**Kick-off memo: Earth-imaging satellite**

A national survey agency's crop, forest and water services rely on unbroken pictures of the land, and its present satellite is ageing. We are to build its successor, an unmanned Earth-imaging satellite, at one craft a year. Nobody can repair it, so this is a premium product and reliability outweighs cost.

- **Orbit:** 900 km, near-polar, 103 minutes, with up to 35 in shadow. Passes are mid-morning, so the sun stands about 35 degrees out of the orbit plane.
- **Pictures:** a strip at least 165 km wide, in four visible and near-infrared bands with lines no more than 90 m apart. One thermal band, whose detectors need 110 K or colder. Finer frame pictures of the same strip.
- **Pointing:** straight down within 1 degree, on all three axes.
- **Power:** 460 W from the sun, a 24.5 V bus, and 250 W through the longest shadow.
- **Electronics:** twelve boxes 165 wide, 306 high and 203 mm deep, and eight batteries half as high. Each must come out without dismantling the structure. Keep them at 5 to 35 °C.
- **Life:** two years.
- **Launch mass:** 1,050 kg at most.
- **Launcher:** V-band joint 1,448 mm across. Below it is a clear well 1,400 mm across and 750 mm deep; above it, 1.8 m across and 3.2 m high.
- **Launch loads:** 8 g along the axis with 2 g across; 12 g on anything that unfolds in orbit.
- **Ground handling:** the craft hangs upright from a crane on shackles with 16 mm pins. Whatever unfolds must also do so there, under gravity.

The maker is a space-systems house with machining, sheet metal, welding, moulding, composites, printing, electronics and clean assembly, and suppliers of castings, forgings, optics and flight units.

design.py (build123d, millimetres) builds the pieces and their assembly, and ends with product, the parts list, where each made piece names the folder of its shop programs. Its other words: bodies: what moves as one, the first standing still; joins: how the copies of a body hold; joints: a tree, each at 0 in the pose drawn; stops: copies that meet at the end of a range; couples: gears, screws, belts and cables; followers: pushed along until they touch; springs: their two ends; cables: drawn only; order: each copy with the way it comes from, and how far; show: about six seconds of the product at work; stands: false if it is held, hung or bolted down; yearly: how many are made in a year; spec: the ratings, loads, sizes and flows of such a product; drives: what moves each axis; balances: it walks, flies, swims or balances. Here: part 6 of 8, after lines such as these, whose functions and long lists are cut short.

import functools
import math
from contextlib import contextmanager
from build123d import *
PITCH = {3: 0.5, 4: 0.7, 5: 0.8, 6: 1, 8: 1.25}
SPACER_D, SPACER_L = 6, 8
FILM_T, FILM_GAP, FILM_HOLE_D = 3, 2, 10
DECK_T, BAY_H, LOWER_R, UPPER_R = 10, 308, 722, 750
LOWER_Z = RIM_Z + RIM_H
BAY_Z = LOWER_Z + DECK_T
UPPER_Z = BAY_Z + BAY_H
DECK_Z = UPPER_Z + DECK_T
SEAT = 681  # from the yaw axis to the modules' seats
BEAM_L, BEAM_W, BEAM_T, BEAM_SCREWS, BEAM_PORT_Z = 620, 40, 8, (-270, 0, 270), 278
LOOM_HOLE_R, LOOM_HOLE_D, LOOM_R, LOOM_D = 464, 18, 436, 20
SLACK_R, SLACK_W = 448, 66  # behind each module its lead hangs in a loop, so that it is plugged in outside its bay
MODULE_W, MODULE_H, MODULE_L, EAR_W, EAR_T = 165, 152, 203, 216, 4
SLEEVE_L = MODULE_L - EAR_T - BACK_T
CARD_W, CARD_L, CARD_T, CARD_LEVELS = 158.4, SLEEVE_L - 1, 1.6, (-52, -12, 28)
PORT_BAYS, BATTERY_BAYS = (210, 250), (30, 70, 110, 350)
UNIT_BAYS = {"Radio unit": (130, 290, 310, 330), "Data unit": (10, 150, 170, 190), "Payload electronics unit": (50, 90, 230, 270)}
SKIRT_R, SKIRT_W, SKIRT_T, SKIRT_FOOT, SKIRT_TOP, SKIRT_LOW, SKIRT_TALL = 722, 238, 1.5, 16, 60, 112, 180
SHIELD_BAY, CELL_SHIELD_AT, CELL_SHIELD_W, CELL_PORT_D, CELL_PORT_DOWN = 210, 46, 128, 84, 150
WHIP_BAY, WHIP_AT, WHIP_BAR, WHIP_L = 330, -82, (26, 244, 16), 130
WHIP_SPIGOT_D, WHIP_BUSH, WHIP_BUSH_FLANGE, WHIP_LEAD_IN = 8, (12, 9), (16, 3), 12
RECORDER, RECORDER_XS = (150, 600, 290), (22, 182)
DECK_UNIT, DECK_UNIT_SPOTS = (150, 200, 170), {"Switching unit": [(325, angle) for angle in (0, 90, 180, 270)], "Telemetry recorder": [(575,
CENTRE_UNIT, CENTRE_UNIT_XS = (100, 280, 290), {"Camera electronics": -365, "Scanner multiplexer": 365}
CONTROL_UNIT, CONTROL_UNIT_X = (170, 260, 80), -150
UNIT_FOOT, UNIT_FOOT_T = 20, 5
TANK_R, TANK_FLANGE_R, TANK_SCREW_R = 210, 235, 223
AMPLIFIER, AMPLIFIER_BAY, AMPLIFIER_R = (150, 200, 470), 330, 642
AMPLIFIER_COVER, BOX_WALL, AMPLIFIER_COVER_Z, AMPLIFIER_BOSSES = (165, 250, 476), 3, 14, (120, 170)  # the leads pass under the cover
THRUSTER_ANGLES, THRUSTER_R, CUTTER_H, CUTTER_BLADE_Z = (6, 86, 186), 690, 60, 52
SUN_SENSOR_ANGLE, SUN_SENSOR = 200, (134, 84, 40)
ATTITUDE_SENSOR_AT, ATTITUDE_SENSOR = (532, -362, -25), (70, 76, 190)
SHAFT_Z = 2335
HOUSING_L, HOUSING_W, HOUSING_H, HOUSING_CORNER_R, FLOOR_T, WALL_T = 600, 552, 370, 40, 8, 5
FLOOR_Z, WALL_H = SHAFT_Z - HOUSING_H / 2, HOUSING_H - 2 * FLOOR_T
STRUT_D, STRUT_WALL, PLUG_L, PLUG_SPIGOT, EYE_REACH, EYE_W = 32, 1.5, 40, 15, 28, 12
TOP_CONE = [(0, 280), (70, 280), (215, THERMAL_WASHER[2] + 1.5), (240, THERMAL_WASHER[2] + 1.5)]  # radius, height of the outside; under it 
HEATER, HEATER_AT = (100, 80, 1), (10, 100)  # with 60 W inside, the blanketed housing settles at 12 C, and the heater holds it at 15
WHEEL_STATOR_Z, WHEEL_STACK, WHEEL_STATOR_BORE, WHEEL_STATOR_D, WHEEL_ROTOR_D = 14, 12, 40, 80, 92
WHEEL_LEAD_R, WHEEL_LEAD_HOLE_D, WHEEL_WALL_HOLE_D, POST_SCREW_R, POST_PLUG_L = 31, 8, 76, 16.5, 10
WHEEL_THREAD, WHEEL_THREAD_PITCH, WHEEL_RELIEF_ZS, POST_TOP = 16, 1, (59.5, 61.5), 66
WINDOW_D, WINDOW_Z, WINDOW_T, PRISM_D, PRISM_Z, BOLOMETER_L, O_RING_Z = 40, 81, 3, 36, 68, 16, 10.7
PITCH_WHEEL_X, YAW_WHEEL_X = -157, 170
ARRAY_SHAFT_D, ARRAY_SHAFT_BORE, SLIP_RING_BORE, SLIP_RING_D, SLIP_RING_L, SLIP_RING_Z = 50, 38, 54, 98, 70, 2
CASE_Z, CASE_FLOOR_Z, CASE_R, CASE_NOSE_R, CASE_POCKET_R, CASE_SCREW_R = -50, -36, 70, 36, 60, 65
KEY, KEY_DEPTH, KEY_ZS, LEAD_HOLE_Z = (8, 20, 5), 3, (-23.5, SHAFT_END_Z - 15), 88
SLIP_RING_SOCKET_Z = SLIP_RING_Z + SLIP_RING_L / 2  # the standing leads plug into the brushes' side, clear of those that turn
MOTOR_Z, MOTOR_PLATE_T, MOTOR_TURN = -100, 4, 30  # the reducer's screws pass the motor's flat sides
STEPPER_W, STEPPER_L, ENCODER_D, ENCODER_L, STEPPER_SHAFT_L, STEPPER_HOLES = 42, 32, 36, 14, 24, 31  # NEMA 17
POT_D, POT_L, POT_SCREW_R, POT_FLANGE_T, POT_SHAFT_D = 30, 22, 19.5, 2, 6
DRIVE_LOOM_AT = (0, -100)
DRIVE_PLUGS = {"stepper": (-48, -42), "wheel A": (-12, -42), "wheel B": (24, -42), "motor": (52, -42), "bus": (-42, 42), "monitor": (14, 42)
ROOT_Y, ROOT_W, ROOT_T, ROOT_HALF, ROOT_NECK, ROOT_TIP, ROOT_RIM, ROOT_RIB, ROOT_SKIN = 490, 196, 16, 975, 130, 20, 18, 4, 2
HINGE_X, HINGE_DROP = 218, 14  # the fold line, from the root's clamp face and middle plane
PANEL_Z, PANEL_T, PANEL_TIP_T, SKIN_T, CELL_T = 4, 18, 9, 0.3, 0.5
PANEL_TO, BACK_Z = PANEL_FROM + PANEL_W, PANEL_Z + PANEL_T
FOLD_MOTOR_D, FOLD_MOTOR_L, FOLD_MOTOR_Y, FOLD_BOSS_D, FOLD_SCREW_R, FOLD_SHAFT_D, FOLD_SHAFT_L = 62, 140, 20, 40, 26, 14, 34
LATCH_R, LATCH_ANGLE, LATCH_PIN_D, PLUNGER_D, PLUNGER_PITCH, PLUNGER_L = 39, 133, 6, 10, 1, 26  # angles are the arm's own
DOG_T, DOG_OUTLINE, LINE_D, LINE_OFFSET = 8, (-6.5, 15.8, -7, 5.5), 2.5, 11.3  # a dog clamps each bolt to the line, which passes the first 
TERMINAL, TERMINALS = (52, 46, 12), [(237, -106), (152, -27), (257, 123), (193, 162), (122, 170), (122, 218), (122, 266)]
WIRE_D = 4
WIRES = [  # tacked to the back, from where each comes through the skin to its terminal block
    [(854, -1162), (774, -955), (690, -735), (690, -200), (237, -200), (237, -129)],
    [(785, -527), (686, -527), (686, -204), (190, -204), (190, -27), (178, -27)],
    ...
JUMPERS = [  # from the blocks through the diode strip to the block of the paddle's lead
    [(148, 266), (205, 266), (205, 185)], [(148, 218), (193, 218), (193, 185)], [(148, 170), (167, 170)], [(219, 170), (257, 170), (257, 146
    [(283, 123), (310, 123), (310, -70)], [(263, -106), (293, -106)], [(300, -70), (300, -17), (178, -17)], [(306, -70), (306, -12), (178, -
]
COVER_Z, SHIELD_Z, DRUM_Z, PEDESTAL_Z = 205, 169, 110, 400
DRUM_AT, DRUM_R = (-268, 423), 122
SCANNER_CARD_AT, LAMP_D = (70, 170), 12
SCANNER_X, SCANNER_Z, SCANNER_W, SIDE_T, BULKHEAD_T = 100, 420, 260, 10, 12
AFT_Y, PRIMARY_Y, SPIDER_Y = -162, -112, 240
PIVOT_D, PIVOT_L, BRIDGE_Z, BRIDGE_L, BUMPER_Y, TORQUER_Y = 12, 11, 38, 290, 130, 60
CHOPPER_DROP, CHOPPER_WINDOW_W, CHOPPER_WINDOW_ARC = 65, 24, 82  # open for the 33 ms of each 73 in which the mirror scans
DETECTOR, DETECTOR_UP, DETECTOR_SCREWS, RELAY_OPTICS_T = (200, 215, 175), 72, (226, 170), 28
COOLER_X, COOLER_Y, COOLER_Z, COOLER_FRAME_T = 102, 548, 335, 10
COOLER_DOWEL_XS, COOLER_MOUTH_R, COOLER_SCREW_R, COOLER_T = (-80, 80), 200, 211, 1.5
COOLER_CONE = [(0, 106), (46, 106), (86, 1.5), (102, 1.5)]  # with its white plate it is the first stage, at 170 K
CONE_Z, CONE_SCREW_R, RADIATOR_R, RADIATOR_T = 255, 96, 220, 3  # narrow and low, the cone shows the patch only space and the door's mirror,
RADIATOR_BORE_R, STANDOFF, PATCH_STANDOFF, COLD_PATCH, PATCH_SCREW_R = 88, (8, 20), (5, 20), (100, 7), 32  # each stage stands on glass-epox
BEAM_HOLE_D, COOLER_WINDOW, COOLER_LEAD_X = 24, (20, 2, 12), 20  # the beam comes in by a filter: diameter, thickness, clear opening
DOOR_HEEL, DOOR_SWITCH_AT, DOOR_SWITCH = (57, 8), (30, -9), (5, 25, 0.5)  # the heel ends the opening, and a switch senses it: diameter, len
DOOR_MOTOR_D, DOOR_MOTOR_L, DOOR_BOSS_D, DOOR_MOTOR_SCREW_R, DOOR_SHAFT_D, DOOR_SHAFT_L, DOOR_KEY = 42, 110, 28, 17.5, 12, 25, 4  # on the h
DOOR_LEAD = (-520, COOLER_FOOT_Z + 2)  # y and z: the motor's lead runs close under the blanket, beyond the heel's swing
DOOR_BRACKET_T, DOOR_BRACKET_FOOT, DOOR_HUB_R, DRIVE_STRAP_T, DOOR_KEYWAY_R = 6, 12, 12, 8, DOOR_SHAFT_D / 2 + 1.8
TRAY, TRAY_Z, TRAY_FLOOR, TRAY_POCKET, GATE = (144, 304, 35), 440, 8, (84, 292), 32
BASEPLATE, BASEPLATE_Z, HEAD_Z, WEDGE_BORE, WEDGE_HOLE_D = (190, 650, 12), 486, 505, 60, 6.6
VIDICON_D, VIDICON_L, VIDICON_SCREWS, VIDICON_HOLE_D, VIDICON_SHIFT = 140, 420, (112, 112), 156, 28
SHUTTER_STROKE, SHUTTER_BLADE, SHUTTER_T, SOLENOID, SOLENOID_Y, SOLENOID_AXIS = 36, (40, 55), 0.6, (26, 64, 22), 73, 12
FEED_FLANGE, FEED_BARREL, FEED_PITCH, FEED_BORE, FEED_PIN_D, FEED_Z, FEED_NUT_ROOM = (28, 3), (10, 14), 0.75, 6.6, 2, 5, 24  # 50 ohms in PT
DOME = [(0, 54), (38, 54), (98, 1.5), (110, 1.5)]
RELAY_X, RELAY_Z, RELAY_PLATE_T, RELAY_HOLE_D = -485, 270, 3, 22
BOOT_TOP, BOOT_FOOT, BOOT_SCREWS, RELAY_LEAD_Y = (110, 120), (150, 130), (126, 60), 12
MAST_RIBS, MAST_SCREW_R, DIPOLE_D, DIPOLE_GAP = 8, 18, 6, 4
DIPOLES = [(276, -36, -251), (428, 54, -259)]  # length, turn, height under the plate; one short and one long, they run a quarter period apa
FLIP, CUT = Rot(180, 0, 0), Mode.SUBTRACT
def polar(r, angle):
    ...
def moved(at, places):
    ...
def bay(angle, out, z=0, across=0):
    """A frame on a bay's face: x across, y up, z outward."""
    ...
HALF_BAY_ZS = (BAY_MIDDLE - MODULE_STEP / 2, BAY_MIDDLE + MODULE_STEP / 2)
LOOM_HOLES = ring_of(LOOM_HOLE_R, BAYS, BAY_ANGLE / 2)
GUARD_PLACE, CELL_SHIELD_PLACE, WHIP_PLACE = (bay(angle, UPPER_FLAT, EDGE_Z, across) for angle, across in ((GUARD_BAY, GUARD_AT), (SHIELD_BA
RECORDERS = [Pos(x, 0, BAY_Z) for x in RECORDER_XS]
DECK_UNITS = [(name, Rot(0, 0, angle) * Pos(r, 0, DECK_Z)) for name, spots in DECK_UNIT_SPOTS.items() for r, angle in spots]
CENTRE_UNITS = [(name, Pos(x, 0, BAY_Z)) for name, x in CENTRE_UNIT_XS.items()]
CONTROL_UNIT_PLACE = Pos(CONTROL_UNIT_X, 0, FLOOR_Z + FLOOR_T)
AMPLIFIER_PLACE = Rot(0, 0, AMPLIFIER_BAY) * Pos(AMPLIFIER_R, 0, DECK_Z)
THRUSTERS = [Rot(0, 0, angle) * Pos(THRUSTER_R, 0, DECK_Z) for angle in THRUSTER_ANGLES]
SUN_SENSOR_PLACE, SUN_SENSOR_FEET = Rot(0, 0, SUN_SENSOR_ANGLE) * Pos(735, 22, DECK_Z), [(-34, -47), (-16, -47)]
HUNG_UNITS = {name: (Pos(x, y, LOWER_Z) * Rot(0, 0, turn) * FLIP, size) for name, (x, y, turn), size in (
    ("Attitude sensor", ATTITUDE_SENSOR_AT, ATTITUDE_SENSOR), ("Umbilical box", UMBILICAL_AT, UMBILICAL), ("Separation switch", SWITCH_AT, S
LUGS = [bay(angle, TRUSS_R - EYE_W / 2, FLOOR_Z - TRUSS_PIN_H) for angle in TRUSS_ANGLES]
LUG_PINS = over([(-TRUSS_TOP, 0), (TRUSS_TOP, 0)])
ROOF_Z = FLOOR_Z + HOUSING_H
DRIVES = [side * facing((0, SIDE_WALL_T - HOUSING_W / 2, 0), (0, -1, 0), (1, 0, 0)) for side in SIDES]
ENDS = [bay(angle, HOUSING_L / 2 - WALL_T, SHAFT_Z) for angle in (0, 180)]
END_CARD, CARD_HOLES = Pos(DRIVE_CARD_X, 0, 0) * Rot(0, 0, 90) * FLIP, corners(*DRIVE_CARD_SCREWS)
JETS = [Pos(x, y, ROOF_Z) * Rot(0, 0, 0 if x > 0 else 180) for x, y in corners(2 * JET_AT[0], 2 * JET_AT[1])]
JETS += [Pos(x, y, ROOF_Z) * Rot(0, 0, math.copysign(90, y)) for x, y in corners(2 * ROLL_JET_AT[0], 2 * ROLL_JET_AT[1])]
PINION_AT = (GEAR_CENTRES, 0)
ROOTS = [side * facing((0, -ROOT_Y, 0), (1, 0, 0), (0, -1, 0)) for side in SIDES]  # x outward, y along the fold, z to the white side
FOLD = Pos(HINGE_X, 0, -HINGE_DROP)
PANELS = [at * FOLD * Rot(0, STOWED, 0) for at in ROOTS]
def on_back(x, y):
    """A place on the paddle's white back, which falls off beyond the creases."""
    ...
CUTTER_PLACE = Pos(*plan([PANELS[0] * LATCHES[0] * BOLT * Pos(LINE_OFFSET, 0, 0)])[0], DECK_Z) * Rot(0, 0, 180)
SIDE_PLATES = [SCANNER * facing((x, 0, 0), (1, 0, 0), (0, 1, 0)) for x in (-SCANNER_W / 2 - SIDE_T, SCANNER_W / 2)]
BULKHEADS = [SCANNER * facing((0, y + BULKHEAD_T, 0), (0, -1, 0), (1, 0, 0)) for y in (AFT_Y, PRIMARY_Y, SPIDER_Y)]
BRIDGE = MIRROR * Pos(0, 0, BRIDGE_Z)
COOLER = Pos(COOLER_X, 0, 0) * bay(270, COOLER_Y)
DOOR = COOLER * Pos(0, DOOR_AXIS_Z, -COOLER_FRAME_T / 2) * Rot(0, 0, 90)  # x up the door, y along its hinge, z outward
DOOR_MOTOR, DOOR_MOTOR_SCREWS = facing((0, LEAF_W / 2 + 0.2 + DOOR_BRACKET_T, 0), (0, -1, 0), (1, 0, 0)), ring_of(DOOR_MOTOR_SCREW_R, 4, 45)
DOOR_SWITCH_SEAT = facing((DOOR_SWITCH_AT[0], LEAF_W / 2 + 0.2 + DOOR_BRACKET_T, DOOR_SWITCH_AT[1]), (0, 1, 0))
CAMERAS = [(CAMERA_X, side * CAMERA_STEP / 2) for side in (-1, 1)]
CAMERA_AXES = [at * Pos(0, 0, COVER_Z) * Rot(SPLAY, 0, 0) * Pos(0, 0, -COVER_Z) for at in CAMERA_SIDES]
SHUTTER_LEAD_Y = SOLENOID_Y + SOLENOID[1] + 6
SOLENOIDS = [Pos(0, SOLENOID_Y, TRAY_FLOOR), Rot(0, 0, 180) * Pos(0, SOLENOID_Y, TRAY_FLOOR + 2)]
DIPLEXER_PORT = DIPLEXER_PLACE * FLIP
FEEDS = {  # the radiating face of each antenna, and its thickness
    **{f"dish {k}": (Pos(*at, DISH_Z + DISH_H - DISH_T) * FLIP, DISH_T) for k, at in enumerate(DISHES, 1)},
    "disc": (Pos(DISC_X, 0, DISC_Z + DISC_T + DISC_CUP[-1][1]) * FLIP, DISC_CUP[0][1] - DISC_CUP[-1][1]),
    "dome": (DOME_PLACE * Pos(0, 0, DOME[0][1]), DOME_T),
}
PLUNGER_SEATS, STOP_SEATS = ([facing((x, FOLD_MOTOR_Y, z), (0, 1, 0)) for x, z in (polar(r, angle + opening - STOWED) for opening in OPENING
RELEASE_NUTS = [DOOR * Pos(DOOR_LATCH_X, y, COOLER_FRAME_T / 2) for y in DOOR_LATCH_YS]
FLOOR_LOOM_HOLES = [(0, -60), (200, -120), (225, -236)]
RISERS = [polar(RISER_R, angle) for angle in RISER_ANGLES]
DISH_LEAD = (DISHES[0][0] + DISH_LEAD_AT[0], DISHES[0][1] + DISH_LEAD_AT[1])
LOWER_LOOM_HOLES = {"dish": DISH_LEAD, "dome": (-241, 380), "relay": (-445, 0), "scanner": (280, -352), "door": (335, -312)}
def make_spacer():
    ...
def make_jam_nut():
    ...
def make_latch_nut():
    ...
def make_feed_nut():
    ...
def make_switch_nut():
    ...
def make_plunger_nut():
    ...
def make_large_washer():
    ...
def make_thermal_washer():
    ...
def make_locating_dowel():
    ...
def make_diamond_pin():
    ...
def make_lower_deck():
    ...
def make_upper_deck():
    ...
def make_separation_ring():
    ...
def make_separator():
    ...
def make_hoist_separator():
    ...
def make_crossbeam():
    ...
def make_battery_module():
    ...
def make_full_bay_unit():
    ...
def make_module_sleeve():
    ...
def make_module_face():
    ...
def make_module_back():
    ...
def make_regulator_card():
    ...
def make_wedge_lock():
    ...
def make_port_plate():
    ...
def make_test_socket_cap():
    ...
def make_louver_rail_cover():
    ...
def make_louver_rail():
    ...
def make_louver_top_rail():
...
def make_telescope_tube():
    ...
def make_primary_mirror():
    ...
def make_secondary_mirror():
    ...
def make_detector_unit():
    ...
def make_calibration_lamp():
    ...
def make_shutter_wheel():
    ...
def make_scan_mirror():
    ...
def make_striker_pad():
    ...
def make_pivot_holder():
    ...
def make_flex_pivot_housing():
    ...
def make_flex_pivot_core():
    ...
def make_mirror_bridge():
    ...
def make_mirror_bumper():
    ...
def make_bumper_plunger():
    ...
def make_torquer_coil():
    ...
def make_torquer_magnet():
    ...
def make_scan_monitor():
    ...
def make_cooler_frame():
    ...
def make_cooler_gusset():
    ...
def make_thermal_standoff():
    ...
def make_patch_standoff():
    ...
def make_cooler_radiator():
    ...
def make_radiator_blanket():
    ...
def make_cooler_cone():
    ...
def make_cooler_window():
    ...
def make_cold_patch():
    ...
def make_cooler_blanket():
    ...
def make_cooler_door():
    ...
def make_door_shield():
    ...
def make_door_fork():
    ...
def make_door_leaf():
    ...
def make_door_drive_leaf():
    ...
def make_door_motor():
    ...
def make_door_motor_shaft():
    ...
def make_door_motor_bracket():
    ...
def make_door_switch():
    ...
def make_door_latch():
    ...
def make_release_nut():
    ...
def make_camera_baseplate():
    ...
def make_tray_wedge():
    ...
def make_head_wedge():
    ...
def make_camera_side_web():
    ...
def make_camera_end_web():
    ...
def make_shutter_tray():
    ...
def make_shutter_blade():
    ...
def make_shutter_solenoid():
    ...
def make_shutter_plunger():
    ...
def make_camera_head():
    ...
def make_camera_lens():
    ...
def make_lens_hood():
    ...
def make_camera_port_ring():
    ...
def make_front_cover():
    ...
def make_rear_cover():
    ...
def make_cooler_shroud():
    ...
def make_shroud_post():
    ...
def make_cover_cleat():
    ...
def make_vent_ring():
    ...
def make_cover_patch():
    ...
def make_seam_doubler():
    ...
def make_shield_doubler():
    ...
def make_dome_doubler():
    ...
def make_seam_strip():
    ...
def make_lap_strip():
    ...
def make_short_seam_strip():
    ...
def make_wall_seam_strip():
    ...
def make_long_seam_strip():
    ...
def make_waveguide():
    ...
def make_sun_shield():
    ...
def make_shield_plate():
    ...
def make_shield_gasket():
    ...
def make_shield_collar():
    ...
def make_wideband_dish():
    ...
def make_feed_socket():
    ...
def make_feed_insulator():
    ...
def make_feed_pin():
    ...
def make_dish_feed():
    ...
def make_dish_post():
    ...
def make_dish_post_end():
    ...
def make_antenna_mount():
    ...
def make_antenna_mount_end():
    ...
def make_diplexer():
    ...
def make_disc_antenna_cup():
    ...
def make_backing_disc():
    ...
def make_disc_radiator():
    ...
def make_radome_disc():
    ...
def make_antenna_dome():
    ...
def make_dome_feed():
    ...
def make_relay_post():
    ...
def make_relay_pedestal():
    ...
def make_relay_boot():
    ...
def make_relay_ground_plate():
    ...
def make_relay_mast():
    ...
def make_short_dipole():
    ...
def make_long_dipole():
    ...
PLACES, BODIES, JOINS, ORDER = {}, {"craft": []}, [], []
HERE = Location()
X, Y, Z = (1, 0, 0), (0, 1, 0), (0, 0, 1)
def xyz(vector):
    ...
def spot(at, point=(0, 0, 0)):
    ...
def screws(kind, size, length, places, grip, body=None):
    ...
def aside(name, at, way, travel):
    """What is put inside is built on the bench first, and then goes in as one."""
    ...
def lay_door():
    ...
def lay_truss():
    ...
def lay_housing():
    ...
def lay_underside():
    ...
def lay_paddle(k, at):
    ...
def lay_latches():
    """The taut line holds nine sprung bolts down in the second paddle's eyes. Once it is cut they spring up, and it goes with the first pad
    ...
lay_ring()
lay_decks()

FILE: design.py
lay_truss()
with aside("attitude module", HERE, Z, 60):
    lay_housing()
screws("Cap", 8, 25, [place for at in LUGS for place in moved(at, LUG_PINS)], EYE_W)
lay_underside()
lay_door()
for number, root_place in enumerate(ROOTS, 1):
    lay_paddle(number, root_place)
lay_latches()


# ================================================================ harness
CABLES, BEND = [], 4  # bends have a radius of four diameters; the ties that lace the runs to decks and struts are left out
LEAD, COAX, WRAP, PIPE = "#e8e4d8 plastic", "#8a6a4a plastic", "#f0f0f0 plastic", "stainless steel"
LOOM_Z = DECK_Z + FILM_T + LOOM_D / 2 + 1


def leg(at, *points, body="craft"):
    return [(body, (at * Pos(*p)).position) for p in points]


def run(*points):
    return leg(HERE, *points)


def cable(d, finish, *legs):
    """Straight runs from point to point, with each corner rounded."""
    points = [point for part in legs for point in part]
    ways = [(b - a).normalized() for (_, a), (_, b) in zip(points, points[1:])]
    through = [(*points[0], ways[0])]
    for (body, corner), before, after in zip(points[1:], ways, ways[1:]):
        reach = max(BEND * d * math.tan(math.radians(before.get_angle(after)) / 2), d / 2)
        through += [(body, corner - before * reach, before), (body, corner + after * reach, after)]
    through.append((*points[-1], ways[-1]))
    CABLES.append({"d": d, "finish": finish, "through": [[body, xyz(p), xyz(way)] for body, p, way in through]})


def to_loom(angle, height=45):
    """Down onto the ring loom."""
    return run((*polar(LOOM_R, angle), DECK_Z + height), (*polar(LOOM_R, angle), LOOM_Z))


def from_bay(angle, sideways, *points):
    """From the ring loom through a bay's hole, then to points given as (height, distance from the axis)."""
    over_hole = [(sideways, z, out) for z, out in ((DECK_Z + 55, LOOM_HOLE_R), *points)]
    return to_loom(angle + math.copysign(8, sideways), 55)[::-1] + leg(bay(angle, 0), *over_hole)


def to_module(angle, d, sideways, nest, z, out):
    """From the ring loom to a plug at the back of a module, through a loop of slack; nested loops lie side by side."""
    wide = math.copysign(SLACK_W - 5 * nest, sideways)
    turn = BAY_Z + 12 + 5 * nest if z > BAY_Z + 80 else z + 40
    plug_x = math.copysign(3 * d - 2 if d > 4 else 0, sideways)
    cable(d, LEAD, from_bay(angle, sideways, (turn, LOOM_HOLE_R)), leg(bay(angle, 0), (wide, turn, SLACK_R), (wide, z, SLACK_R), (plug_x, z, SLACK_R), (plug_x, z, out)))


def plug(card, name):
    return leg(card * Pos(*DRIVE_PLUGS[name], SPACER_L + CARD_T), (0, 0, 34), (0, 0, 0))


def wire_ring():
    ring_loom = [(*polar(LOOM_R, angle), LOOM_Z, *polar(1, angle + 90), 0) for angle in range(0, 361, 20)]
    CABLES.append({"d": LOOM_D, "finish": WRAP, "through": [["craft", xyz(p[:3]), xyz(p[3:])] for p in ring_loom]})
    socket = SEAT + EAR_T - MODULE_L - 4.5
    for angles, tops in ((BATTERY_BAYS, [z + MODULE_H / 2 - 31 for z in HALF_BAY_ZS]), *[(angles, [HALF_BAY_ZS[1] + MODULE_H / 2 - 31]) for angles in UNIT_BAYS.values()]):
        for angle in angles:
            for sideways, top in zip((4, -4), tops):
                to_module(angle, 6, sideways, 0, top, socket - 3.5)
    for angle in PORT_BAYS:
        for side, z in zip((-1, 1), HALF_BAY_ZS):
            for nest, level in enumerate(reversed(CARD_LEVELS)):
                to_module(angle, 4, side * (2 + 3.5 * nest), nest, z + level + 3.6, SEAT - SLEEVE_L + 8)
    for _, at in DECK_UNITS:
        outside = 1 if at.position.X ** 2 + at.position.Y ** 2 > LOOM_R ** 2 else -1
        face = -outside * DECK_UNIT[0] / 2
        ring_x = LOOM_R - math.hypot(at.position.X, at.position.Y)
        cable(8, LEAD, leg(at, (face, 0, 110), (ring_x, 0, 110), (ring_x, 0, LOOM_Z - DECK_Z)))
    cable(3, LEAD, leg(CUTTER_PLACE, (0, -17, CUTTER_BLADE_Z), (0, -55, CUTTER_BLADE_Z), (-130, -55, 30)), to_loom(174, 30))
    cable(3, LEAD, run((*polar(0.9 * TANK_R, 45), DECK_Z + 45)), to_loom(45))  # the tank's latch valve, and the heaters of tank and lines
    for at, angle in zip(THRUSTERS, THRUSTER_ANGLES):
        side = 16 if angle == THRUSTER_ANGLES[1] else 4
        cable(3, LEAD, leg(at, (-12, 0, 20), (-40, 0, 20)), run((*polar(600, angle + side), DECK_Z + 30)), to_loom(angle + 1.5 * side, 30))
    for at, angle, turn in zip(THRUSTERS, THRUSTER_ANGLES, (40, 130, 215)):
        cable(5, PIPE, leg(at, (-15, 0, 36), (-50, 0, 36), (-50, 0, 70)), run((*polar(520, angle + 4), DECK_Z + 80), (*polar(420, turn), DECK_Z + 80), (*polar(0.9 * TANK_R, turn), DECK_Z + 80)))
    cable(3, LEAD, leg(SUN_SENSOR_PLACE, (4, -30, 40), (-60, -50, 40)), to_loom(SUN_SENSOR_ANGLE - 4, 40))
    past_skirt = SKIRT_W / 2 - CELL_SHIELD_AT + 6
    cable(2, LEAD, leg(CELL_SHIELD_PLACE, (0, -120, -2), (0, -120, -14), (0, -12, -14), (past_skirt, -12, -14), (past_skirt, -12, 8), (past_skirt, 20, 8), (past_skirt, 20, -30)), to_loom(SHIELD_BAY + 9, 30))
    gate_y, flank = 8 - WHIP_BAR[1] + WHIP_LEAD_IN, -WHIP_BAR[0] / 2 - 2
    cable(3, COAX, leg(WHIP_PLACE, (0, gate_y - 3, 16), (flank - 12, gate_y + 3, 16), (flank, gate_y + 50, 16), (flank, 30, 16), (-49, 30, 16), (-49, 30, -60)), run((*polar(560, 315), DECK_Z + 25)), to_loom(315, 25))
    gate = AMPLIFIER_PLACE * Pos(-AMPLIFIER[0] / 2, 0, AMPLIFIER_COVER_Z / 2)
    cable(5, LEAD, leg(gate, (0, -24, 0), (-40, -24, 0)), to_loom(AMPLIFIER_BAY - 5, 36))

    def from_feed(name):
        return leg(FEEDS[name][0], (0, 0, -FEED_BARREL[1]), (0, 0, -FEED_BARREL[1] - 60))

    for k, riser, sideways, way in zip((1, 2), (DISH_LEAD, RISERS[1]), (-4, 12), ([(*DISH_LEAD, UPPER_Z - 70), (*LOOM_HOLES[16], UPPER_Z - 30), (*LOOM_HOLES[16], DECK_Z + 24)],
                                                                                    [(*RISERS[1], DECK_Z + 24), (*polar(470, 40), DECK_Z + 24), (*polar(470, 10), DECK_Z + 50), (*polar(445, 0), DECK_Z + 50), (*polar(470, 342), DECK_Z + 40)])):
        cable(5, COAX, from_feed(f"dish {k}"), run((*riser, LOWER_Z - 60), *way), leg(gate, (-36, sideways, 0), (0, sideways, 0)))
    cable(4, COAX, from_feed("disc"), leg(DIPLEXER_PORT, (-3, 0, 40), (-3, 0, 0)))
    for _, turn, z in DIPOLES:  # the line's core feeds one arm of each dipole, and its screen the other
        for half in (0, 180):
            cable(1, LEAD, leg(Pos(RELAY_X, 0, RELAY_Z) * bay(turn + half, 0), (0, DIPOLES[0][2] + 10, 0 if half else 1.5), (0, z, DIPOLE_GAP / 2)))
    cable(4, COAX, leg(DIPLEXER_PORT, (3, 0, 0), (3, 0, 40)), run((*RISERS[0], LOWER_Z - 60), (*RISERS[0], DECK_Z + 30), (560, 80, DECK_Z + 30)), to_loom(14, 30))
    for name, start, angle in (("dome", [(*DRUM_AT, DRUM_Z - DOME[0][1] + FEED_BARREL[1]), (*DRUM_AT, COVER_Z)], 130),
                               ("relay", [(RELAY_X, 0, RELAY_Z + DIPOLES[0][2] + 10), (RELAY_X, 0, RELAY_Z + 30), (RELAY_X, RELAY_LEAD_Y, PEDESTAL_Z - 30), (RELAY_X, RELAY_LEAD_Y, PEDESTAL_Z + 40)], 170)):
        hole, top = LOWER_LOOM_HOLES[name], HALF_BAY_ZS[1] + 36
        slack = [(-78, BAY_Z + 80), (-78, top + 16), (-42, top + 16), (-42, BAY_Z + 110), (-6, BAY_Z + 110), (-6, top)]
        cable(4, COAX, run(*start, (*hole, LOWER_Z - 50), (*hole, BAY_Z + 60)), leg(bay(angle, 0), *[(x, z, 446) for x, z in slack], (-6, top, socket - 3.5)))
    under_z = LOWER_Z - 42
    for d, riser, angle, way in ((11, RISERS[2], 224, [(-596, -252, under_z), (-566, -290, under_z), (-572, -350, under_z - 8), (-528, -410, under_z - 8), (*RISERS[2], under_z - 4)]),
                                 (11, RISERS[3], 256, [(-206, -579, under_z), (-196, -622, under_z), (-150, -642, under_z), (*RISERS[3], under_z - 6)])):
        cable(d, WRAP, run(*way, (*riser, DECK_Z + 60)), to_loom(angle, 60))
    for way in ([(-581, -262, LOWER_Z), (-575, -310, under_z - 24), (-500, -335, under_z - 34), (-440, -400, under_z - 14), (-480, -440, LOWER_Z)],
                [(-543, -397, LOWER_Z), (-538, -350, under_z - 6), (-470, -312, under_z - 6), (-440, -350, LOWER_Z)]):  # wrapped looms between the deck's plugs
        cable(14, WRAP, run(*way))
    cable(5, LEAD, leg(HUNG_UNITS["Attitude sensor"][0], (-ATTITUDE_SENSOR[0] / 2, 0, 30), (-70, 0, 30)), run((400, -345, LOWER_Z - 30), (*LOWER_LOOM_HOLES["door"], LOWER_Z - 30), (*LOWER_LOOM_HOLES["door"], UPPER_Z - 80)),
          from_bay(310, -5, (UPPER_Z - 40, LOOM_HOLE_R))[::-1])

def wire_payload():
    card, aft = SIDE_PLATES[1] * Pos(*SCANNER_CARD_AT, SIDE_T), BULKHEADS[0]
    side_x, mux_x, hole = SCANNER_X + SCANNER_W / 2 + SIDE_T + SPACER_L + CARD_T + 34, CENTRE_UNIT_XS["Scanner multiplexer"], LOWER_LOOM_HOLES["scanner"]
    rear = BULKHEAD_T + STEPPER_L + ENCODER_L
    cable(4, LEAD, leg(aft, (0, -CHOPPER_DROP, rear), (0, -CHOPPER_DROP, rear + 36)), run((side_x, -244, 355)), plug(card, "stepper"))
    cable(2, LEAD, leg(aft, (0, -2 * CHOPPER_DROP, 24), (0, -2 * CHOPPER_DROP, 60), (80, -90, 70)), run((side_x, -220, 330)), plug(card, "wheel B"))
    cable(1.5, "clear", leg(aft, (0, -2 * CHOPPER_DROP, 0), (0, -2 * CHOPPER_DROP, -6.5), (34, -CHOPPER_DROP, -3), (16, -8, -3), (8, -4, -6)))  # the lamp's light guide
    for y, start, name in ((TORQUER_Y, (22, TORQUER_Y, -5), "wheel A"), (-TORQUER_Y, (20, -TORQUER_Y, -5), "monitor")):
        cable(3, LEAD, leg(BRIDGE, start, (70, y, -5), (70, y, 45)), run((190, 540 + y / 6, 600), (258, 540 + y / 6, 600), (262, 440, 600)), plug(card, name))
    up = [(326, -324, BAY_Z + 100), (mux_x, -230, BAY_Z + 120)]
    cable(5, LEAD, plug(card, "bus")[::-1], run((hole[0] - 3, hole[1], LOWER_Z - 48), (hole[0] - 3, hole[1], BAY_Z + 110), (322, -322, BAY_Z + 140), (mux_x - 20, -230, BAY_Z + 160), (mux_x - 20, -CENTRE_UNIT[1] / 2, BAY_Z + 160)))
    cable(5, COAX, leg(aft, (DETECTOR[0] / 2, 120, 110), (176, 120, 110)), run((hole[0] + 3, hole[1], LOWER_Z - 60), (hole[0] + 3, hole[1], BAY_Z + 60), *up, (mux_x, -CENTRE_UNIT[1] / 2, BAY_Z + 120)))
    door = LOWER_LOOM_HOLES["door"]
    cable(3, LEAD, leg(DOOR * DOOR_MOTOR, (0, 0, -DOOR_MOTOR_L), (0, 0, -DOOR_MOTOR_L - 16)), run((-39, *DOOR_LEAD), (364, *DOOR_LEAD), (364, DOOR_LEAD[0], LOWER_Z - 16), (364, -420, LOWER_Z - 16), (door[0] + 5, door[1] - 2, LOWER_Z - 16), (door[0] + 5, door[1] - 2, BAY_Z + 30),
          (hole[0], hole[1] - 5, BAY_Z + 30), (hole[0], hole[1] - 5, LOWER_Z - 30)), plug(card, "motor"))
    cable(2, LEAD, leg(DOOR * DOOR_SWITCH_SEAT, (0, 0, DOOR_SWITCH[1] + 0.5 - DOOR_BRACKET_T), (0, 0, DOOR_MOTOR_L + 8)), leg(DOOR * DOOR_MOTOR, (0, 0, -DOOR_MOTOR_L - 8)))  # spliced into the motor's lead
    cable(2, LEAD, leg(RELEASE_NUTS[0], (0, 0, -9), (0, 0, -26)), leg(RELEASE_NUTS[1], (0, 0, -26), (0, 0, -9)))
    cable(2, LEAD, leg(RELEASE_NUTS[0], (2, 0, -9), (2, 0, -34)), run((door[0] - 4, door[1] - 4, LOWER_Z - 40), (door[0] - 4, door[1] - 4, UPPER_Z - 90)), from_bay(310, -9, (UPPER_Z - 40, LOOM_HOLE_R))[::-1])
    patch_back = COOLER_FRAME_T + STANDOFF[1] + RADIATOR_T + COOLER_CONE[0][1] - COOLER_T - PATCH_STANDOFF[1]
    cable(1, COAX, leg(COOLER, (COOLER_LEAD_X, CONE_Z, -patch_back)), run((COOLER_X + COOLER_LEAD_X, AFT_Y - DETECTOR[2] - RELAY_OPTICS_T, CONE_Z)))
    unit_x, level, rise = CENTRE_UNIT_XS["Camera electronics"], BAY_Z + BEAM_PORT_Z, HEAD_Z + 30 - TRAY_Z
    for axis, (_, y) in zip(CAMERA_AXES, CAMERAS):
        cable(8, COAX, leg(axis, (0, 0, HEAD_Z + VIDICON_L), (0, 0, level + 1)), run((-270, y, level), (unit_x, y + math.copysign(4, y), level), (unit_x, math.copysign(CENTRE_UNIT[1] / 2, y), level)))
        for at in SOLENOIDS:
            hole = SHUTTER_LEAD_Y - SOLENOID_Y
            cable(1.5, LEAD, leg(axis * Pos(0, 0, TRAY_Z) * at, (0, SOLENOID[1], 12), (0, hole + 0.5, 12), (0, hole + 0.5, rise), (0, VIDICON_D / 2 - SOLENOID_Y, rise)))
    for (_, at), angle in zip(CENTRE_UNITS, (190, 10)):
        face = math.copysign(CENTRE_UNIT[0] / 2, at.position.X)
        cable(6, LEAD, from_bay(angle, -5, (UPPER_Z - 80, LOOM_HOLE_R)), leg(at, (face, math.copysign(73, face), BAY_H - 80)))
    for at, angle in zip(RECORDERS, (270, 290)):
        cable(6, LEAD, from_bay(angle, -5, (UPPER_Z - 80, LOOM_HOLE_R)), leg(at, (-22, -390, BAY_H - 80), (-22, -RECORDER[1] / 2, BAY_H - 80)))


def wire_attitude_module():
    cards = [at * END_CARD for at in ENDS]
    top, corner = FLOOR_Z + FLOOR_T + CONTROL_UNIT[2], FLOOR_LOOM_HOLES[2]
    wheel_lead = ((WHEEL_LEAD_R, 0, WHEEL_STATOR_Z), (WHEEL_LEAD_R, 0, -30))
    for k, (at, card, end) in enumerate(zip(DRIVES, cards, ENDS)):
        rear = MOTOR_Z - STEPPER_L - ENCODER_L
        cable(4, LEAD, leg(at * Pos(*PINION_AT), (0, 0, rear), (0, 0, rear - 30)), plug(card, "stepper"))
        cable(3, LEAD, leg(at, (0, 0, CASE_Z - POT_L), (0, 0, -190)), plug(card, "pot"))
        cable(4, LEAD, leg(end * Pos(0, 0, WALL_T), *wheel_lead), plug(card, "wheel A"))
        cable(2, COAX, leg(end, (0, 0, WALL_T + POST_TOP - BOLOMETER_L)), leg(CONTROL_UNIT_PLACE, (65 - 130 * k, 0, SHAFT_Z - FLOOR_Z - FLOOR_T), (65 - 130 * k, 0, CONTROL_UNIT[2])))
        cable(4, LEAD, leg(CONTROL_UNIT_PLACE, (40 - 80 * k, 0, CONTROL_UNIT[2]), (40 - 80 * k, 0, CONTROL_UNIT[2] + 50)), plug(card, "bus"))
        way_in = [(0, -SLIP_RING_D / 2, SLIP_RING_SOCKET_Z), (*DRIVE_LOOM_AT, SLIP_RING_SOCKET_Z), (*DRIVE_LOOM_AT, -60)]
        cable(3, LEAD, leg(at * Pos(3, 0, 0), *way_in), plug(card, "motor"))
        drop = (corner[0] + 14, corner[1] + 7 - 14 * k)
        cable(5, WRAP, leg(at * Pos(-2, 0, 0), *way_in), run((drop[0] - 40, -190 * (-1) ** k, SHAFT_Z + 100 * (2 * k - 1)), (*drop, SHAFT_Z - 100), (*drop, FLOOR_Z - 60),
              (268 + 6 * k, -300, 1954), (346 + 6 * k, -300, 1703)), to_loom(318 + k, 120))
    cable(4, LEAD, leg(Pos(YAW_WHEEL_X, 0, FLOOR_Z + FLOOR_T), *wheel_lead), run((*FLOOR_LOOM_HOLES[1], FLOOR_Z - 22), (*FLOOR_LOOM_HOLES[1], SHAFT_Z - 60)), plug(cards[0], "wheel B"))
    cable(4, LEAD, leg(DRIVES[1] * Pos(PITCH_WHEEL_X, 0, 0) * FLIP, *wheel_lead, (0, 110, -30), (0, 110, 110)), plug(cards[1], "wheel B"))
    cable(4, LEAD, leg(DRIVES[0] * Pos(PITCH_WHEEL_X, 0, 0) * FLIP, (0, 0, 110), (0, 0, 170)), leg(CONTROL_UNIT_PLACE, (PITCH_WHEEL_X - CONTROL_UNIT_X, -101, CONTROL_UNIT[2])))
    for at in JETS:
        x, y = at.position.X, at.position.Y
        port = polar(45, math.degrees(math.atan2(y, x)))
        cable(4, PIPE, leg(at, (-15, 2, 30), (-31, 2, 30), (-31, 2, -40)), run((*port, ROOF_Z - 40), (*port, ROOF_Z + 20)))
        cable(2, LEAD, leg(at, (-15, -2, 16), (-25, -2, 16), (-25, -2, -60)), leg(CONTROL_UNIT_PLACE, (x / 9, y / 5, 260), (x / 9, y / 5, CONTROL_UNIT[2])))
    cable(4, COAX, run((0, 0, ROOF_Z + TOP_CONE[0][1]), (0, 0, ROOF_Z + 245), (70, 0, ROOF_Z + 235), (160, 0, ROOF_Z + 60), (160, 0, SHAFT_Z + 60), (corner[0] + 4, corner[1] + 17, SHAFT_Z - 100), (corner[0] + 4, corner[1] + 17, FLOOR_Z - 50),
                       (250, -280, 1960), (330, -280, 1710)), to_loom(321, 120))
    face = CONTROL_UNIT_X + CONTROL_UNIT[0] / 2
    cable(3, LEAD, leg(Pos(0, HEATER_AT[1], FLOOR_Z + FLOOR_T), (HEATER_AT[0] - HEATER[0] / 2, 0, 4), (face, 0, 4)))
    cable(18, "#8e9db0 plastic", run((face, -118, top - 10), (corner[0] - 4, corner[1], top - 10), (corner[0] - 4, corner[1], 2070), (303, -262, 1851), (362, -260, 1740)), to_loom(325, 200))
    cable(14, "#9aa0a8 plastic", run((face, -60, top - 20), (*FLOOR_LOOM_HOLES[0], top - 20), (*FLOOR_LOOM_HOLES[0], FLOOR_Z - 70), (120, -260, 1985), (296, -260, 1879), (310, -300, 1700)), to_loom(314, 200))


def wire_paddle(k):
    paddle, body, panel, fold = f"paddle {k}", f"fold {k}", PANELS[k - 1], ROOTS[k - 1] * FOLD
    for d, ways in ((WIRE_D, WIRES), (2, JUMPERS)):
        for way in ways:
            cable(d, "#cdb58c plastic", [point for x, y in way for point in leg(panel * on_back(x, y), (0, 0, d / 2 + 0.2), body=body)])
    white = HINGE_DROP + ROOT_T / 2

    def to_slip_ring(sideways, d):
        bow, ring_r = -math.copysign(20 + 4.6 * d, sideways), (SLIP_RING_BORE + 12) / 2
        return leg(fold, (-HINGE_X + 44, sideways, white + 4), (-HINGE_X + 14, sideways, HINGE_DROP), body=paddle) + leg(
            DRIVES[k - 1], (0, -sideways, 190), (0, -9, 130), (sideways, -9, LEAD_HOLE_Z - 1), (sideways, ring_r + 3, LEAD_HOLE_Z - 1),
            (bow, ring_r + 3, LEAD_HOLE_Z - 4), (math.copysign(ring_r, bow), 0, SLIP_RING_Z + SLIP_RING_L), body=paddle)

    x, y = TERMINALS[1]
    cable(5, "#cdb58c plastic", leg(panel, (x - TERMINAL[0] / 2, y - 10, BACK_Z + 5), (60, -48, BACK_Z + 5), (4, -60, BACK_Z + 5), (0, -96, 0), body=body),  # it twists along the fold line
          leg(fold, (0, -150, 0), (-16, -190, white + 4), (-70, -190, white + 4), (-110, -2.5, white + 4), body=paddle), to_slip_ring(-2.5, 5))
    cells = -ROOT_T / 2 - CELL_T - 1
    cable(2, LEAD, leg(ROOTS[k - 1], (62, -8, cells), (40, -8, cells), (14, -2.5, 0), body=paddle))  # the root section's strings, spliced into the paddle's lead
    end = FOLD_MOTOR_Y + FOLD_MOTOR_L
    cable(2, LEAD, leg(fold * PLUNGER_SEATS[k - 1], (0, 0, PLUNGER_L), (0, 0, FOLD_MOTOR_L + 6), body=paddle), leg(fold, (-8, end + 6, 8), body=paddle))  # the plunger's switch
    cable(3, LEAD, leg(fold, (-8, end, 8), (-8, end + 14, 8), (-44, end + 14, white + 4), (-80, end + 14, white + 4), (-110, 2.5, white + 4), body=paddle), to_slip_ring(2.5, 3))


wire_ring()
wire_payload()
wire_attitude_module()
for number in (1, 2):
    wire_paddle(number)
cable(LINE_D, "stainless steel", leg(CUTTER_PLACE, (0, 0, CUTTER_BLADE_Z - 1), (0, 0, UNIT_FOOT_T)))  # the end of the latch line that stays in the anchor


# ================================================================ materials, finishes and bought units
AL, AL63, AL75, SHEET = "aluminium 6061-T6", "aluminium 6063-T6", "aluminium 7075-T6", "aluminium 5052-H32"
SS, SS3, FILM = "stainless steel 304", "stainless steel 303", "felt"
CREAM, WHITE, SILVER = "#d8d6cb paint", "#eeeeea paint", "#b4b4bc paint"
WHEEL_MOTOR = "frameless brushless outrunner motor 92 x 12, 24 V, 0.05 N m, with Hall sensors"
REDUCER = "strain wave reducer, cup component set 17, 100 to 1, 24 N m"
STEPPER = "stepper motor NEMA 17, 1.8 degrees, 24 V, 0.13 N m, with rear encoder and index"
MAIN_BEARING_NAME = "thin section bearing 50 x 66 x 8, angular, 5 kN"
OUTER_BEARING_NAME = "angular contact ball bearing 71910, 50 x 72 x 12, 12 kN static"
SLIP_RING = "through-bore slip ring 54 x 98, 16 rings of 10 A"
POT = "servo potentiometer 30, endless, 10 k"
DOOR_GEARMOTOR = "planetary gear motor 42, 24 V, 2 rpm, 12 N m, with rear encoder"
FOLD_GEARMOTOR = "planetary gear motor 62, 24 V, 2 rpm, 50 N m, with rear encoder"
FLEX_PIVOT = "flexure pivot bearing 12, cantilevered"
TORQUER = "voice coil torquer 44, 24 V, 9 N"
BUMPER = "steel spring bumper 15, 520 N/mm, stroke 0.6, undamped, hardened tip crowned R25, stud M4"
FEED_THROUGH = "coaxial feed-through 50 ohm, M10 x 0.75, PTFE-insulated pin with M3 stud"
SHUTTER_DRIVE = "push-pull shutter solenoid, 24 V, 36 stroke, 8 N"
STANDARDS = {"Cap": "ISO4762", "Button": "ISO7380", "Countersunk": "ISO10642", "Set": "ISO4026", "Tapping": "TAPPING"}


def made(folder, material, finish, **more):
    return {"folder": folder, "material": material, "finish": finish, **more}


def bought(name, material=None, finish=None, grams=None, **more):
    return {"bought": name, **({"material": material, "finish": finish, "grams": grams} if material else {}), **more}


def threads(places, size, depth):
    return [{"male": False, "d": size, "pitch": PITCH[size], "from": spot(at), "to": spot(at, (0, 0, -depth))} for at in places]


def stud(size, start, end, pitch=None):
    return [{"male": True, "d": size, "pitch": pitch or PITCH[size], "from": start, "to": end}]


def moved_down(places, by):
    return [at * Pos(0, 0, -by) for at in places]


if __name__ == "__main__":
    spacer_piece = make_spacer()
    jam_nut_piece = make_jam_nut()
    latch_nut_piece = make_latch_nut()
    feed_nut_piece = make_feed_nut()
    switch_nut_piece = make_switch_nut()
    plunger_nut_piece = make_plunger_nut()
    large_washer_piece = make_large_washer()
    thermal_washer_piece = make_thermal_washer()
    locating_dowel_piece = make_locating_dowel()
    diamond_pin_piece = make_diamond_pin()
    lower_deck_piece = make_lower_deck()
    upper_deck_piece = make_upper_deck()
    deck_blanket_piece = make_deck_blanket()
    separation_ring_piece = make_separation_ring()
    separator_piece = make_separator()
    hoist_separator_piece = make_hoist_separator()
    crossbeam_piece = make_crossbeam()
    battery_module_piece = make_battery_module()
    full_bay_unit_piece = make_full_bay_unit()
    module_sleeve_piece = make_module_sleeve()
    module_face_piece = make_module_face()
    module_back_piece = make_module_back()
    regulator_card_piece = make_regulator_card()
    wedge_lock_piece = make_wedge_lock()
    port_plate_piece = make_port_plate()
    test_socket_cap_piece = make_test_socket_cap()
    louver_rail_piece = make_louver_rail()
    louver_rail_cover_piece = make_louver_rail_cover()
    louver_top_rail_piece = make_louver_top_rail()
    louver_blade_piece = make_louver_blade()
    louver_axle_piece = make_louver_axle()
    bimetal_spiral_piece = make_bimetal_spiral()
    low_skirt_panel_piece = make_low_skirt_panel()
    tall_skirt_panel_piece = make_tall_skirt_panel()
    slotted_skirt_panel_piece = make_slotted_skirt_panel()
    ported_skirt_panel_piece = make_ported_skirt_panel()
    screened_skirt_panel_piece = make_screened_skirt_panel()
    skirt_screen_piece = make_skirt_screen()
    blanket_hood_piece = make_blanket_hood()
    louver_guard_piece = make_louver_guard()
    guard_stay_piece = make_guard_stay()
    shield_stay_piece = make_shield_stay()
    test_cell_shield_piece = make_test_cell_shield()
    test_cell_panel_piece = make_test_cell_panel()
    beacon_pad_piece = make_beacon_pad()
    beacon_arm_piece = make_beacon_arm()
    whip_bush_piece = make_whip_bush()
    beacon_whip_piece = make_beacon_whip()
    hoist_lug_piece = make_hoist_lug()
    video_recorder_piece = make_video_recorder()
    deck_unit_piece = make_deck_unit()
    centre_unit_piece = make_centre_unit()
    wideband_amplifier_piece = make_wideband_amplifier()
    amplifier_cover_piece = make_amplifier_cover()
    amplifier_cover_lid_piece = make_amplifier_cover_lid()
    hydrazine_tank_piece = make_hydrazine_tank()
    hydrazine_thruster_piece = make_hydrazine_thruster()
    cable_cutter_piece = make_cable_cutter()
    paddle_rest_piece = make_paddle_rest()
    sun_sensor_piece = make_sun_sensor()
    attitude_sensor_piece = make_attitude_sensor()
    sensor_lens_piece = make_sensor_lens()
    umbilical_box_piece = make_umbilical_box()
    separation_switch_piece = make_separation_switch()
    truss_foot_piece = make_truss_foot()
    truss_lug_piece = make_truss_lug()
    strut_tube_piece = make_strut_tube()
    strut_plug_piece = make_strut_plug()
    rod_end_piece = make_rod_end()
    housing_floor_piece = make_housing_floor()
    housing_roof_piece = make_housing_roof()
    corner_post_piece = make_corner_post()
    side_wall_piece = make_side_wall()
    end_wall_piece = make_end_wall()
    side_blanket_piece = make_side_blanket()
    end_blanket_piece = make_end_blanket()
    floor_blanket_piece = make_floor_blanket()
    roof_blanket_piece = make_roof_blanket()
    housing_heater_piece = make_housing_heater()
    drive_card_piece = make_drive_card()
    top_cone_piece = make_top_cone()
    cone_doubler_piece = make_cone_doubler()
    command_antenna_piece = make_command_antenna()
    gas_tank_piece = make_gas_tank()
    gas_jet_piece = make_gas_jet()
    yaw_gyro_piece = make_yaw_gyro()
    attitude_control_unit_piece = make_attitude_control_unit()
    roof_shade_piece = make_roof_shade()
    wheel_base_piece = make_wheel_base()
    wheel_post_piece = make_wheel_post()
    post_plug_piece = make_post_plug()
    lead_seal_piece = make_lead_seal()
    flywheel_piece = make_flywheel()
    wheel_collar_piece = make_wheel_collar()
    wheel_spacer_piece = make_wheel_spacer()
    wheel_case_piece = make_wheel_case()
    wheel_plug_piece = make_wheel_plug()
    scanner_window_piece = make_scanner_window()
    scanner_prism_piece = make_scanner_prism()
    bolometer_piece = make_bolometer()
    wheel_stator_piece = make_wheel_stator()
    wheel_rotor_piece = make_wheel_rotor()
    wheel_o_ring_piece = make_wheel_o_ring()
    small_bearing_inner_ring_piece = make_small_bearing_inner_ring()
    small_bearing_outer_ring_piece = make_small_bearing_outer_ring()
    gear_case_piece = make_gear_case()
    gear_case_lid_piece = make_gear_case_lid()
    case_dowel_piece = make_case_dowel()
    bearing_shim_piece = make_bearing_shim()
    drive_snout_piece = make_drive_snout()
    bearing_cap_piece = make_bearing_cap()
    array_shaft_piece = make_array_shaft()
    shaft_key_piece = make_shaft_key()
    shaft_plug_piece = make_shaft_plug()
    main_gear_piece = make_main_gear()
    pinion_shaft_piece = make_pinion_shaft()
    reducer_spacer_piece = make_reducer_spacer()
    motor_adapter_piece = make_motor_adapter()
    motor_plate_piece = make_motor_plate()
    circular_spline_piece = make_circular_spline()
    flexspline_piece = make_flexspline()
    wave_generator_piece = make_wave_generator()
    stepper_piece = make_stepper()
    stepper_shaft_piece = make_stepper_shaft()
    main_bearing_inner_ring_piece = make_main_bearing_inner_ring()
    main_bearing_outer_ring_piece = make_main_bearing_outer_ring()
    outer_bearing_inner_ring_piece = make_outer_bearing_inner_ring()
    outer_bearing_outer_ring_piece = make_outer_bearing_outer_ring()
    tip_bearing_inner_ring_piece = make_tip_bearing_inner_ring()
    tip_bearing_outer_ring_piece = make_tip_bearing_outer_ring()
    shaft_seal_piece = make_shaft_seal()
    slip_ring_brushes_piece = make_slip_ring_brushes()
    slip_ring_rotor_piece = make_slip_ring_rotor()
    potentiometer_piece = make_potentiometer()
    potentiometer_shaft_piece = make_potentiometer_shaft()
    paddle_root_piece = make_paddle_root()
    root_cells_piece = make_root_cells()
    shaft_clamp_piece = make_shaft_clamp()
    clamp_cap_piece = make_clamp_cap()
    hinge_fork_piece = make_hinge_fork()
    floating_fork_piece = make_floating_fork()
    hinge_leaf_piece = make_hinge_leaf()
    hinge_pin_piece = make_hinge_pin()
    fold_motor_bracket_piece = make_fold_motor_bracket()
    fold_arm_piece = make_fold_arm()
    stop_pin_piece = make_stop_pin()
    latch_plunger_piece = make_latch_plunger()
    fold_motor_piece = make_fold_motor()
    fold_motor_shaft_piece = make_fold_motor_shaft()
    paddle_front_skin_piece = make_paddle_front_skin()
    paddle_core_piece = make_paddle_core()
    paddle_back_skin_piece = make_paddle_back_skin()
    paddle_cells_piece = make_paddle_cells()
    lacing_eye_piece = make_lacing_eye()
    latch_housing_piece = make_latch_housing()
    latch_shim_piece = make_latch_shim()
    latch_bolt_piece = make_latch_bolt()
    latch_spring_piece = make_latch_spring()
    latch_dog_piece = make_latch_dog()

    latch_line_piece = make_latch_line()
    paddle_shoe_piece = make_paddle_shoe()
    diode_plate_piece = make_diode_plate()
    diode_strip_piece = make_diode_strip()
    terminal_block_piece = make_terminal_block()
    wire_tape_piece = make_wire_tape()
    scanner_side_plate_piece = make_scanner_side_plate()
    scanner_rail_piece = make_scanner_rail()
    aft_bulkhead_piece = make_aft_bulkhead()
    primary_bulkhead_piece = make_primary_bulkhead()
    spider_bulkhead_piece = make_spider_bulkhead()
    telescope_tube_piece = make_telescope_tube()
    primary_hub_piece = make_primary_hub()
    secondary_cell_piece = make_secondary_cell()
    primary_baffle_piece = make_primary_baffle()
    secondary_baffle_piece = make_secondary_baffle()
    focus_shim_piece = make_focus_shim()
    primary_mirror_piece = make_primary_mirror()
    secondary_mirror_piece = make_secondary_mirror()
    detector_unit_piece = make_detector_unit()
    calibration_lamp_piece = make_calibration_lamp()
    shutter_wheel_piece = make_shutter_wheel()
    scan_mirror_piece = make_scan_mirror()
    striker_pad_piece = make_striker_pad()
    pivot_holder_piece = make_pivot_holder()
    flex_pivot_housing_piece = make_flex_pivot_housing()
    flex_pivot_core_piece = make_flex_pivot_core()
    mirror_bridge_piece = make_mirror_bridge()
    mirror_bumper_piece = make_mirror_bumper()
    bumper_plunger_piece = make_bumper_plunger()
    torquer_coil_piece = make_torquer_coil()
    torquer_magnet_piece = make_torquer_magnet()
    scan_monitor_piece = make_scan_monitor()
    cooler_frame_piece = make_cooler_frame()
    cooler_gusset_piece = make_cooler_gusset()
    thermal_standoff_piece = make_thermal_standoff()
    cooler_radiator_piece = make_cooler_radiator()
    radiator_blanket_piece = make_radiator_blanket()
    cooler_cone_piece = make_cooler_cone()
    patch_standoff_piece = make_patch_standoff()
    cold_patch_piece = make_cold_patch()
    cooler_window_piece = make_cooler_window()
    cooler_blanket_piece = make_cooler_blanket()
    cooler_door_piece = make_cooler_door()
    door_shield_piece = make_door_shield()
    door_fork_piece = make_door_fork()
    door_leaf_piece = make_door_leaf()
    door_drive_leaf_piece = make_door_drive_leaf()
    door_motor_piece = make_door_motor()
    door_motor_shaft_piece = make_door_motor_shaft()
    door_motor_bracket_piece = make_door_motor_bracket()
    door_switch_piece = make_door_switch()
    door_latch_piece = make_door_latch()
    release_nut_piece = make_release_nut()
    camera_baseplate_piece = make_camera_baseplate()
    tray_wedge_piece = make_tray_wedge()
    head_wedge_piece = make_head_wedge()
    camera_side_web_piece = make_camera_side_web()
    camera_end_web_piece = make_camera_end_web()
    shutter_tray_piece = make_shutter_tray()
    shutter_blade_piece = make_shutter_blade()
    shutter_solenoid_piece = make_shutter_solenoid()
    shutter_plunger_piece = make_shutter_plunger()
    camera_head_piece = make_camera_head()
    camera_lens_piece = make_camera_lens()
    lens_hood_piece = make_lens_hood()
    camera_port_ring_piece = make_camera_port_ring()
    front_cover_piece = make_front_cover()
    rear_cover_piece = make_rear_cover()
    cooler_shroud_piece = make_cooler_shroud()
    shroud_post_piece = make_shroud_post()
    cover_cleat_piece = make_cover_cleat()
    vent_ring_piece = make_vent_ring()
    cover_patch_piece = make_cover_patch()
    seam_doubler_piece = make_seam_doubler()
    shield_doubler_piece = make_shield_doubler()
    dome_doubler_piece = make_dome_doubler()
    seam_strip_piece = make_seam_strip()
    lap_strip_piece = make_lap_strip()
    short_seam_strip_piece = make_short_seam_strip()
    wall_seam_strip_piece = make_wall_seam_strip()
    long_seam_strip_piece = make_long_seam_strip()
    waveguide_piece = make_waveguide()
    sun_shield_piece = make_sun_shield()
    shield_plate_piece = make_shield_plate()
    shield_gasket_piece = make_shield_gasket()
    shield_collar_piece = make_shield_collar()
    wideband_dish_piece = make_wideband_dish()
    feed_socket_piece = make_feed_socket()
    feed_insulator_piece = make_feed_insulator()
    feed_pin_piece = make_feed_pin()
    dish_feed_piece = make_dish_feed()
    dish_post_piece = make_dish_post()
    dish_post_end_piece = make_dish_post_end()
    antenna_mount_piece = make_antenna_mount()
    antenna_mount_end_piece = make_antenna_mount_end()
    diplexer_piece = make_diplexer()
    disc_antenna_cup_piece = make_disc_antenna_cup()
    backing_disc_piece = make_backing_disc()
    disc_radiator_piece = make_disc_radiator()
    radome_disc_piece = make_radome_disc()
    antenna_dome_piece = make_antenna_dome()
    dome_feed_piece = make_dome_feed()
    relay_post_piece = make_relay_post()
    relay_pedestal_piece = make_relay_pedestal()
    relay_boot_piece = make_relay_boot()
    relay_ground_plate_piece = make_relay_ground_plate()
    relay_mast_piece = make_relay_mast()
    short_dipole_piece = make_short_dipole()
    long_dipole_piece = make_long_dipole()
    assembly = Compound(children=[
        *[at * spacer_piece for at in PLACES["Spacer"]],  # Spacer
        *[at * jam_nut_piece for at in PLACES["Jam nut"]],  # Jam nut
        *[at * latch_nut_piece for at in PLACES["Latch nut"]],  # Latch nut
        *[at * feed_nut_piece for at in PLACES["Feed nut"]],  # Feed nut
        *[at * switch_nut_piece for at in PLACES["Switch nut"]],  # Switch nut
        *[at * plunger_nut_piece for at in PLACES["Plunger nut"]],  # Plunger nut
        *[at * large_washer_piece for at in PLACES["Large washer"]],  # Large washer
        *[at * thermal_washer_piece for at in PLACES["Thermal washer"]],  # Thermal washer
        *[at * locating_dowel_piece for at in PLACES["Locating dowel"]],  # Locating dowel
        *[at * diamond_pin_piece for at in PLACES["Diamond pin"]],  # Diamond pin
        *[at * locating_dowel_piece for at in PLACES["Rest dowel"]],  # Rest dowel
        *[at * lower_deck_piece for at in PLACES["Lower deck"]],  # Lower deck
        *[at * upper_deck_piece for at in PLACES["Upper deck"]],  # Upper deck
        *[at * deck_blanket_piece for at in PLACES["Deck blanket"]],  # Deck blanket
        *[at * separation_ring_piece for at in PLACES["Separation ring"]],  # Separation ring
        *[at * separator_piece for at in PLACES["Separator"]],  # Separator
        *[at * hoist_separator_piece for at in PLACES["Hoist separator"]],  # Hoist separator
        *[at * crossbeam_piece for at in PLACES["Crossbeam"]],  # Crossbeam
        *[at * battery_module_piece for at in PLACES["Battery module"]],  # Battery module
        *[at * full_bay_unit_piece for at in PLACES["Radio unit"]],  # Radio unit
        *[at * full_bay_unit_piece for at in PLACES["Data unit"]],  # Data unit
        *[at * full_bay_unit_piece for at in PLACES["Payload electronics unit"]],  # Payload electronics unit
        *[at * module_sleeve_piece for at in PLACES["Module sleeve"]],  # Module sleeve
        *[at * module_face_piece for at in PLACES["Module face"]],  # Module face
        *[at * module_back_piece for at in PLACES["Module back"]],  # Module back
        *[at * regulator_card_piece for at in PLACES["Regulator card"]],  # Regulator card
        *[at * wedge_lock_piece for at in PLACES["Wedge lock"]],  # Wedge lock
        *[at * port_plate_piece for at in PLACES["Port plate"]],  # Port plate
        *[at * test_socket_cap_piece for at in PLACES["Test socket cap"]],  # Test socket cap
        *[at * louver_rail_piece for at in PLACES["Louver rail"]],  # Louver rail
        *[at * louver_rail_cover_piece for at in PLACES["Louver rail cover"]],  # Louver rail cover
        *[at * louver_top_rail_piece for at in PLACES["Louver top rail"]],  # Louver top rail
        *[at * louver_blade_piece for at in PLACES["Louver blade"]],  # Louver blade
        *[at * louver_axle_piece for at in PLACES["Louver axle"]],  # Louver axle
        *[at * bimetal_spiral_piece for at in PLACES["Bimetal spiral"]],  # Bimetal spiral
        *[at * low_skirt_panel_piece for at in PLACES["Low skirt panel"]],  # Low skirt panel
        *[at * tall_skirt_panel_piece for at in PLACES["Tall skirt panel"]],  # Tall skirt panel
        *[at * slotted_skirt_panel_piece for at in PLACES["Slotted skirt panel"]],  # Slotted skirt panel
        *[at * ported_skirt_panel_piece for at in PLACES["Ported skirt panel"]],  # Ported skirt panel
        *[at * screened_skirt_panel_piece for at in PLACES["Screened skirt panel"]],  # Screened skirt panel
        *[at * skirt_screen_piece for at in PLACES["Skirt screen"]],  # Skirt screen
        *[at * blanket_hood_piece for at in PLACES["Blanket hood"]],  # Blanket hood
        *[at * louver_guard_piece for at in PLACES["Louver guard"]],  # Louver guard
        *[at * guard_stay_piece for at in PLACES["Guard stay"]],  # Guard stay
        *[at * shield_stay_piece for at in PLACES["Shield stay"]],  # Shield stay
        *[at * test_cell_shield_piece for at in PLACES["Test cell shield"]],  # Test cell shield
        *[at * test_cell_panel_piece for at in PLACES["Test cell panel"]],  # Test cell panel
        *[at * beacon_pad_piece for at in PLACES["Beacon pad"]],  # Beacon pad
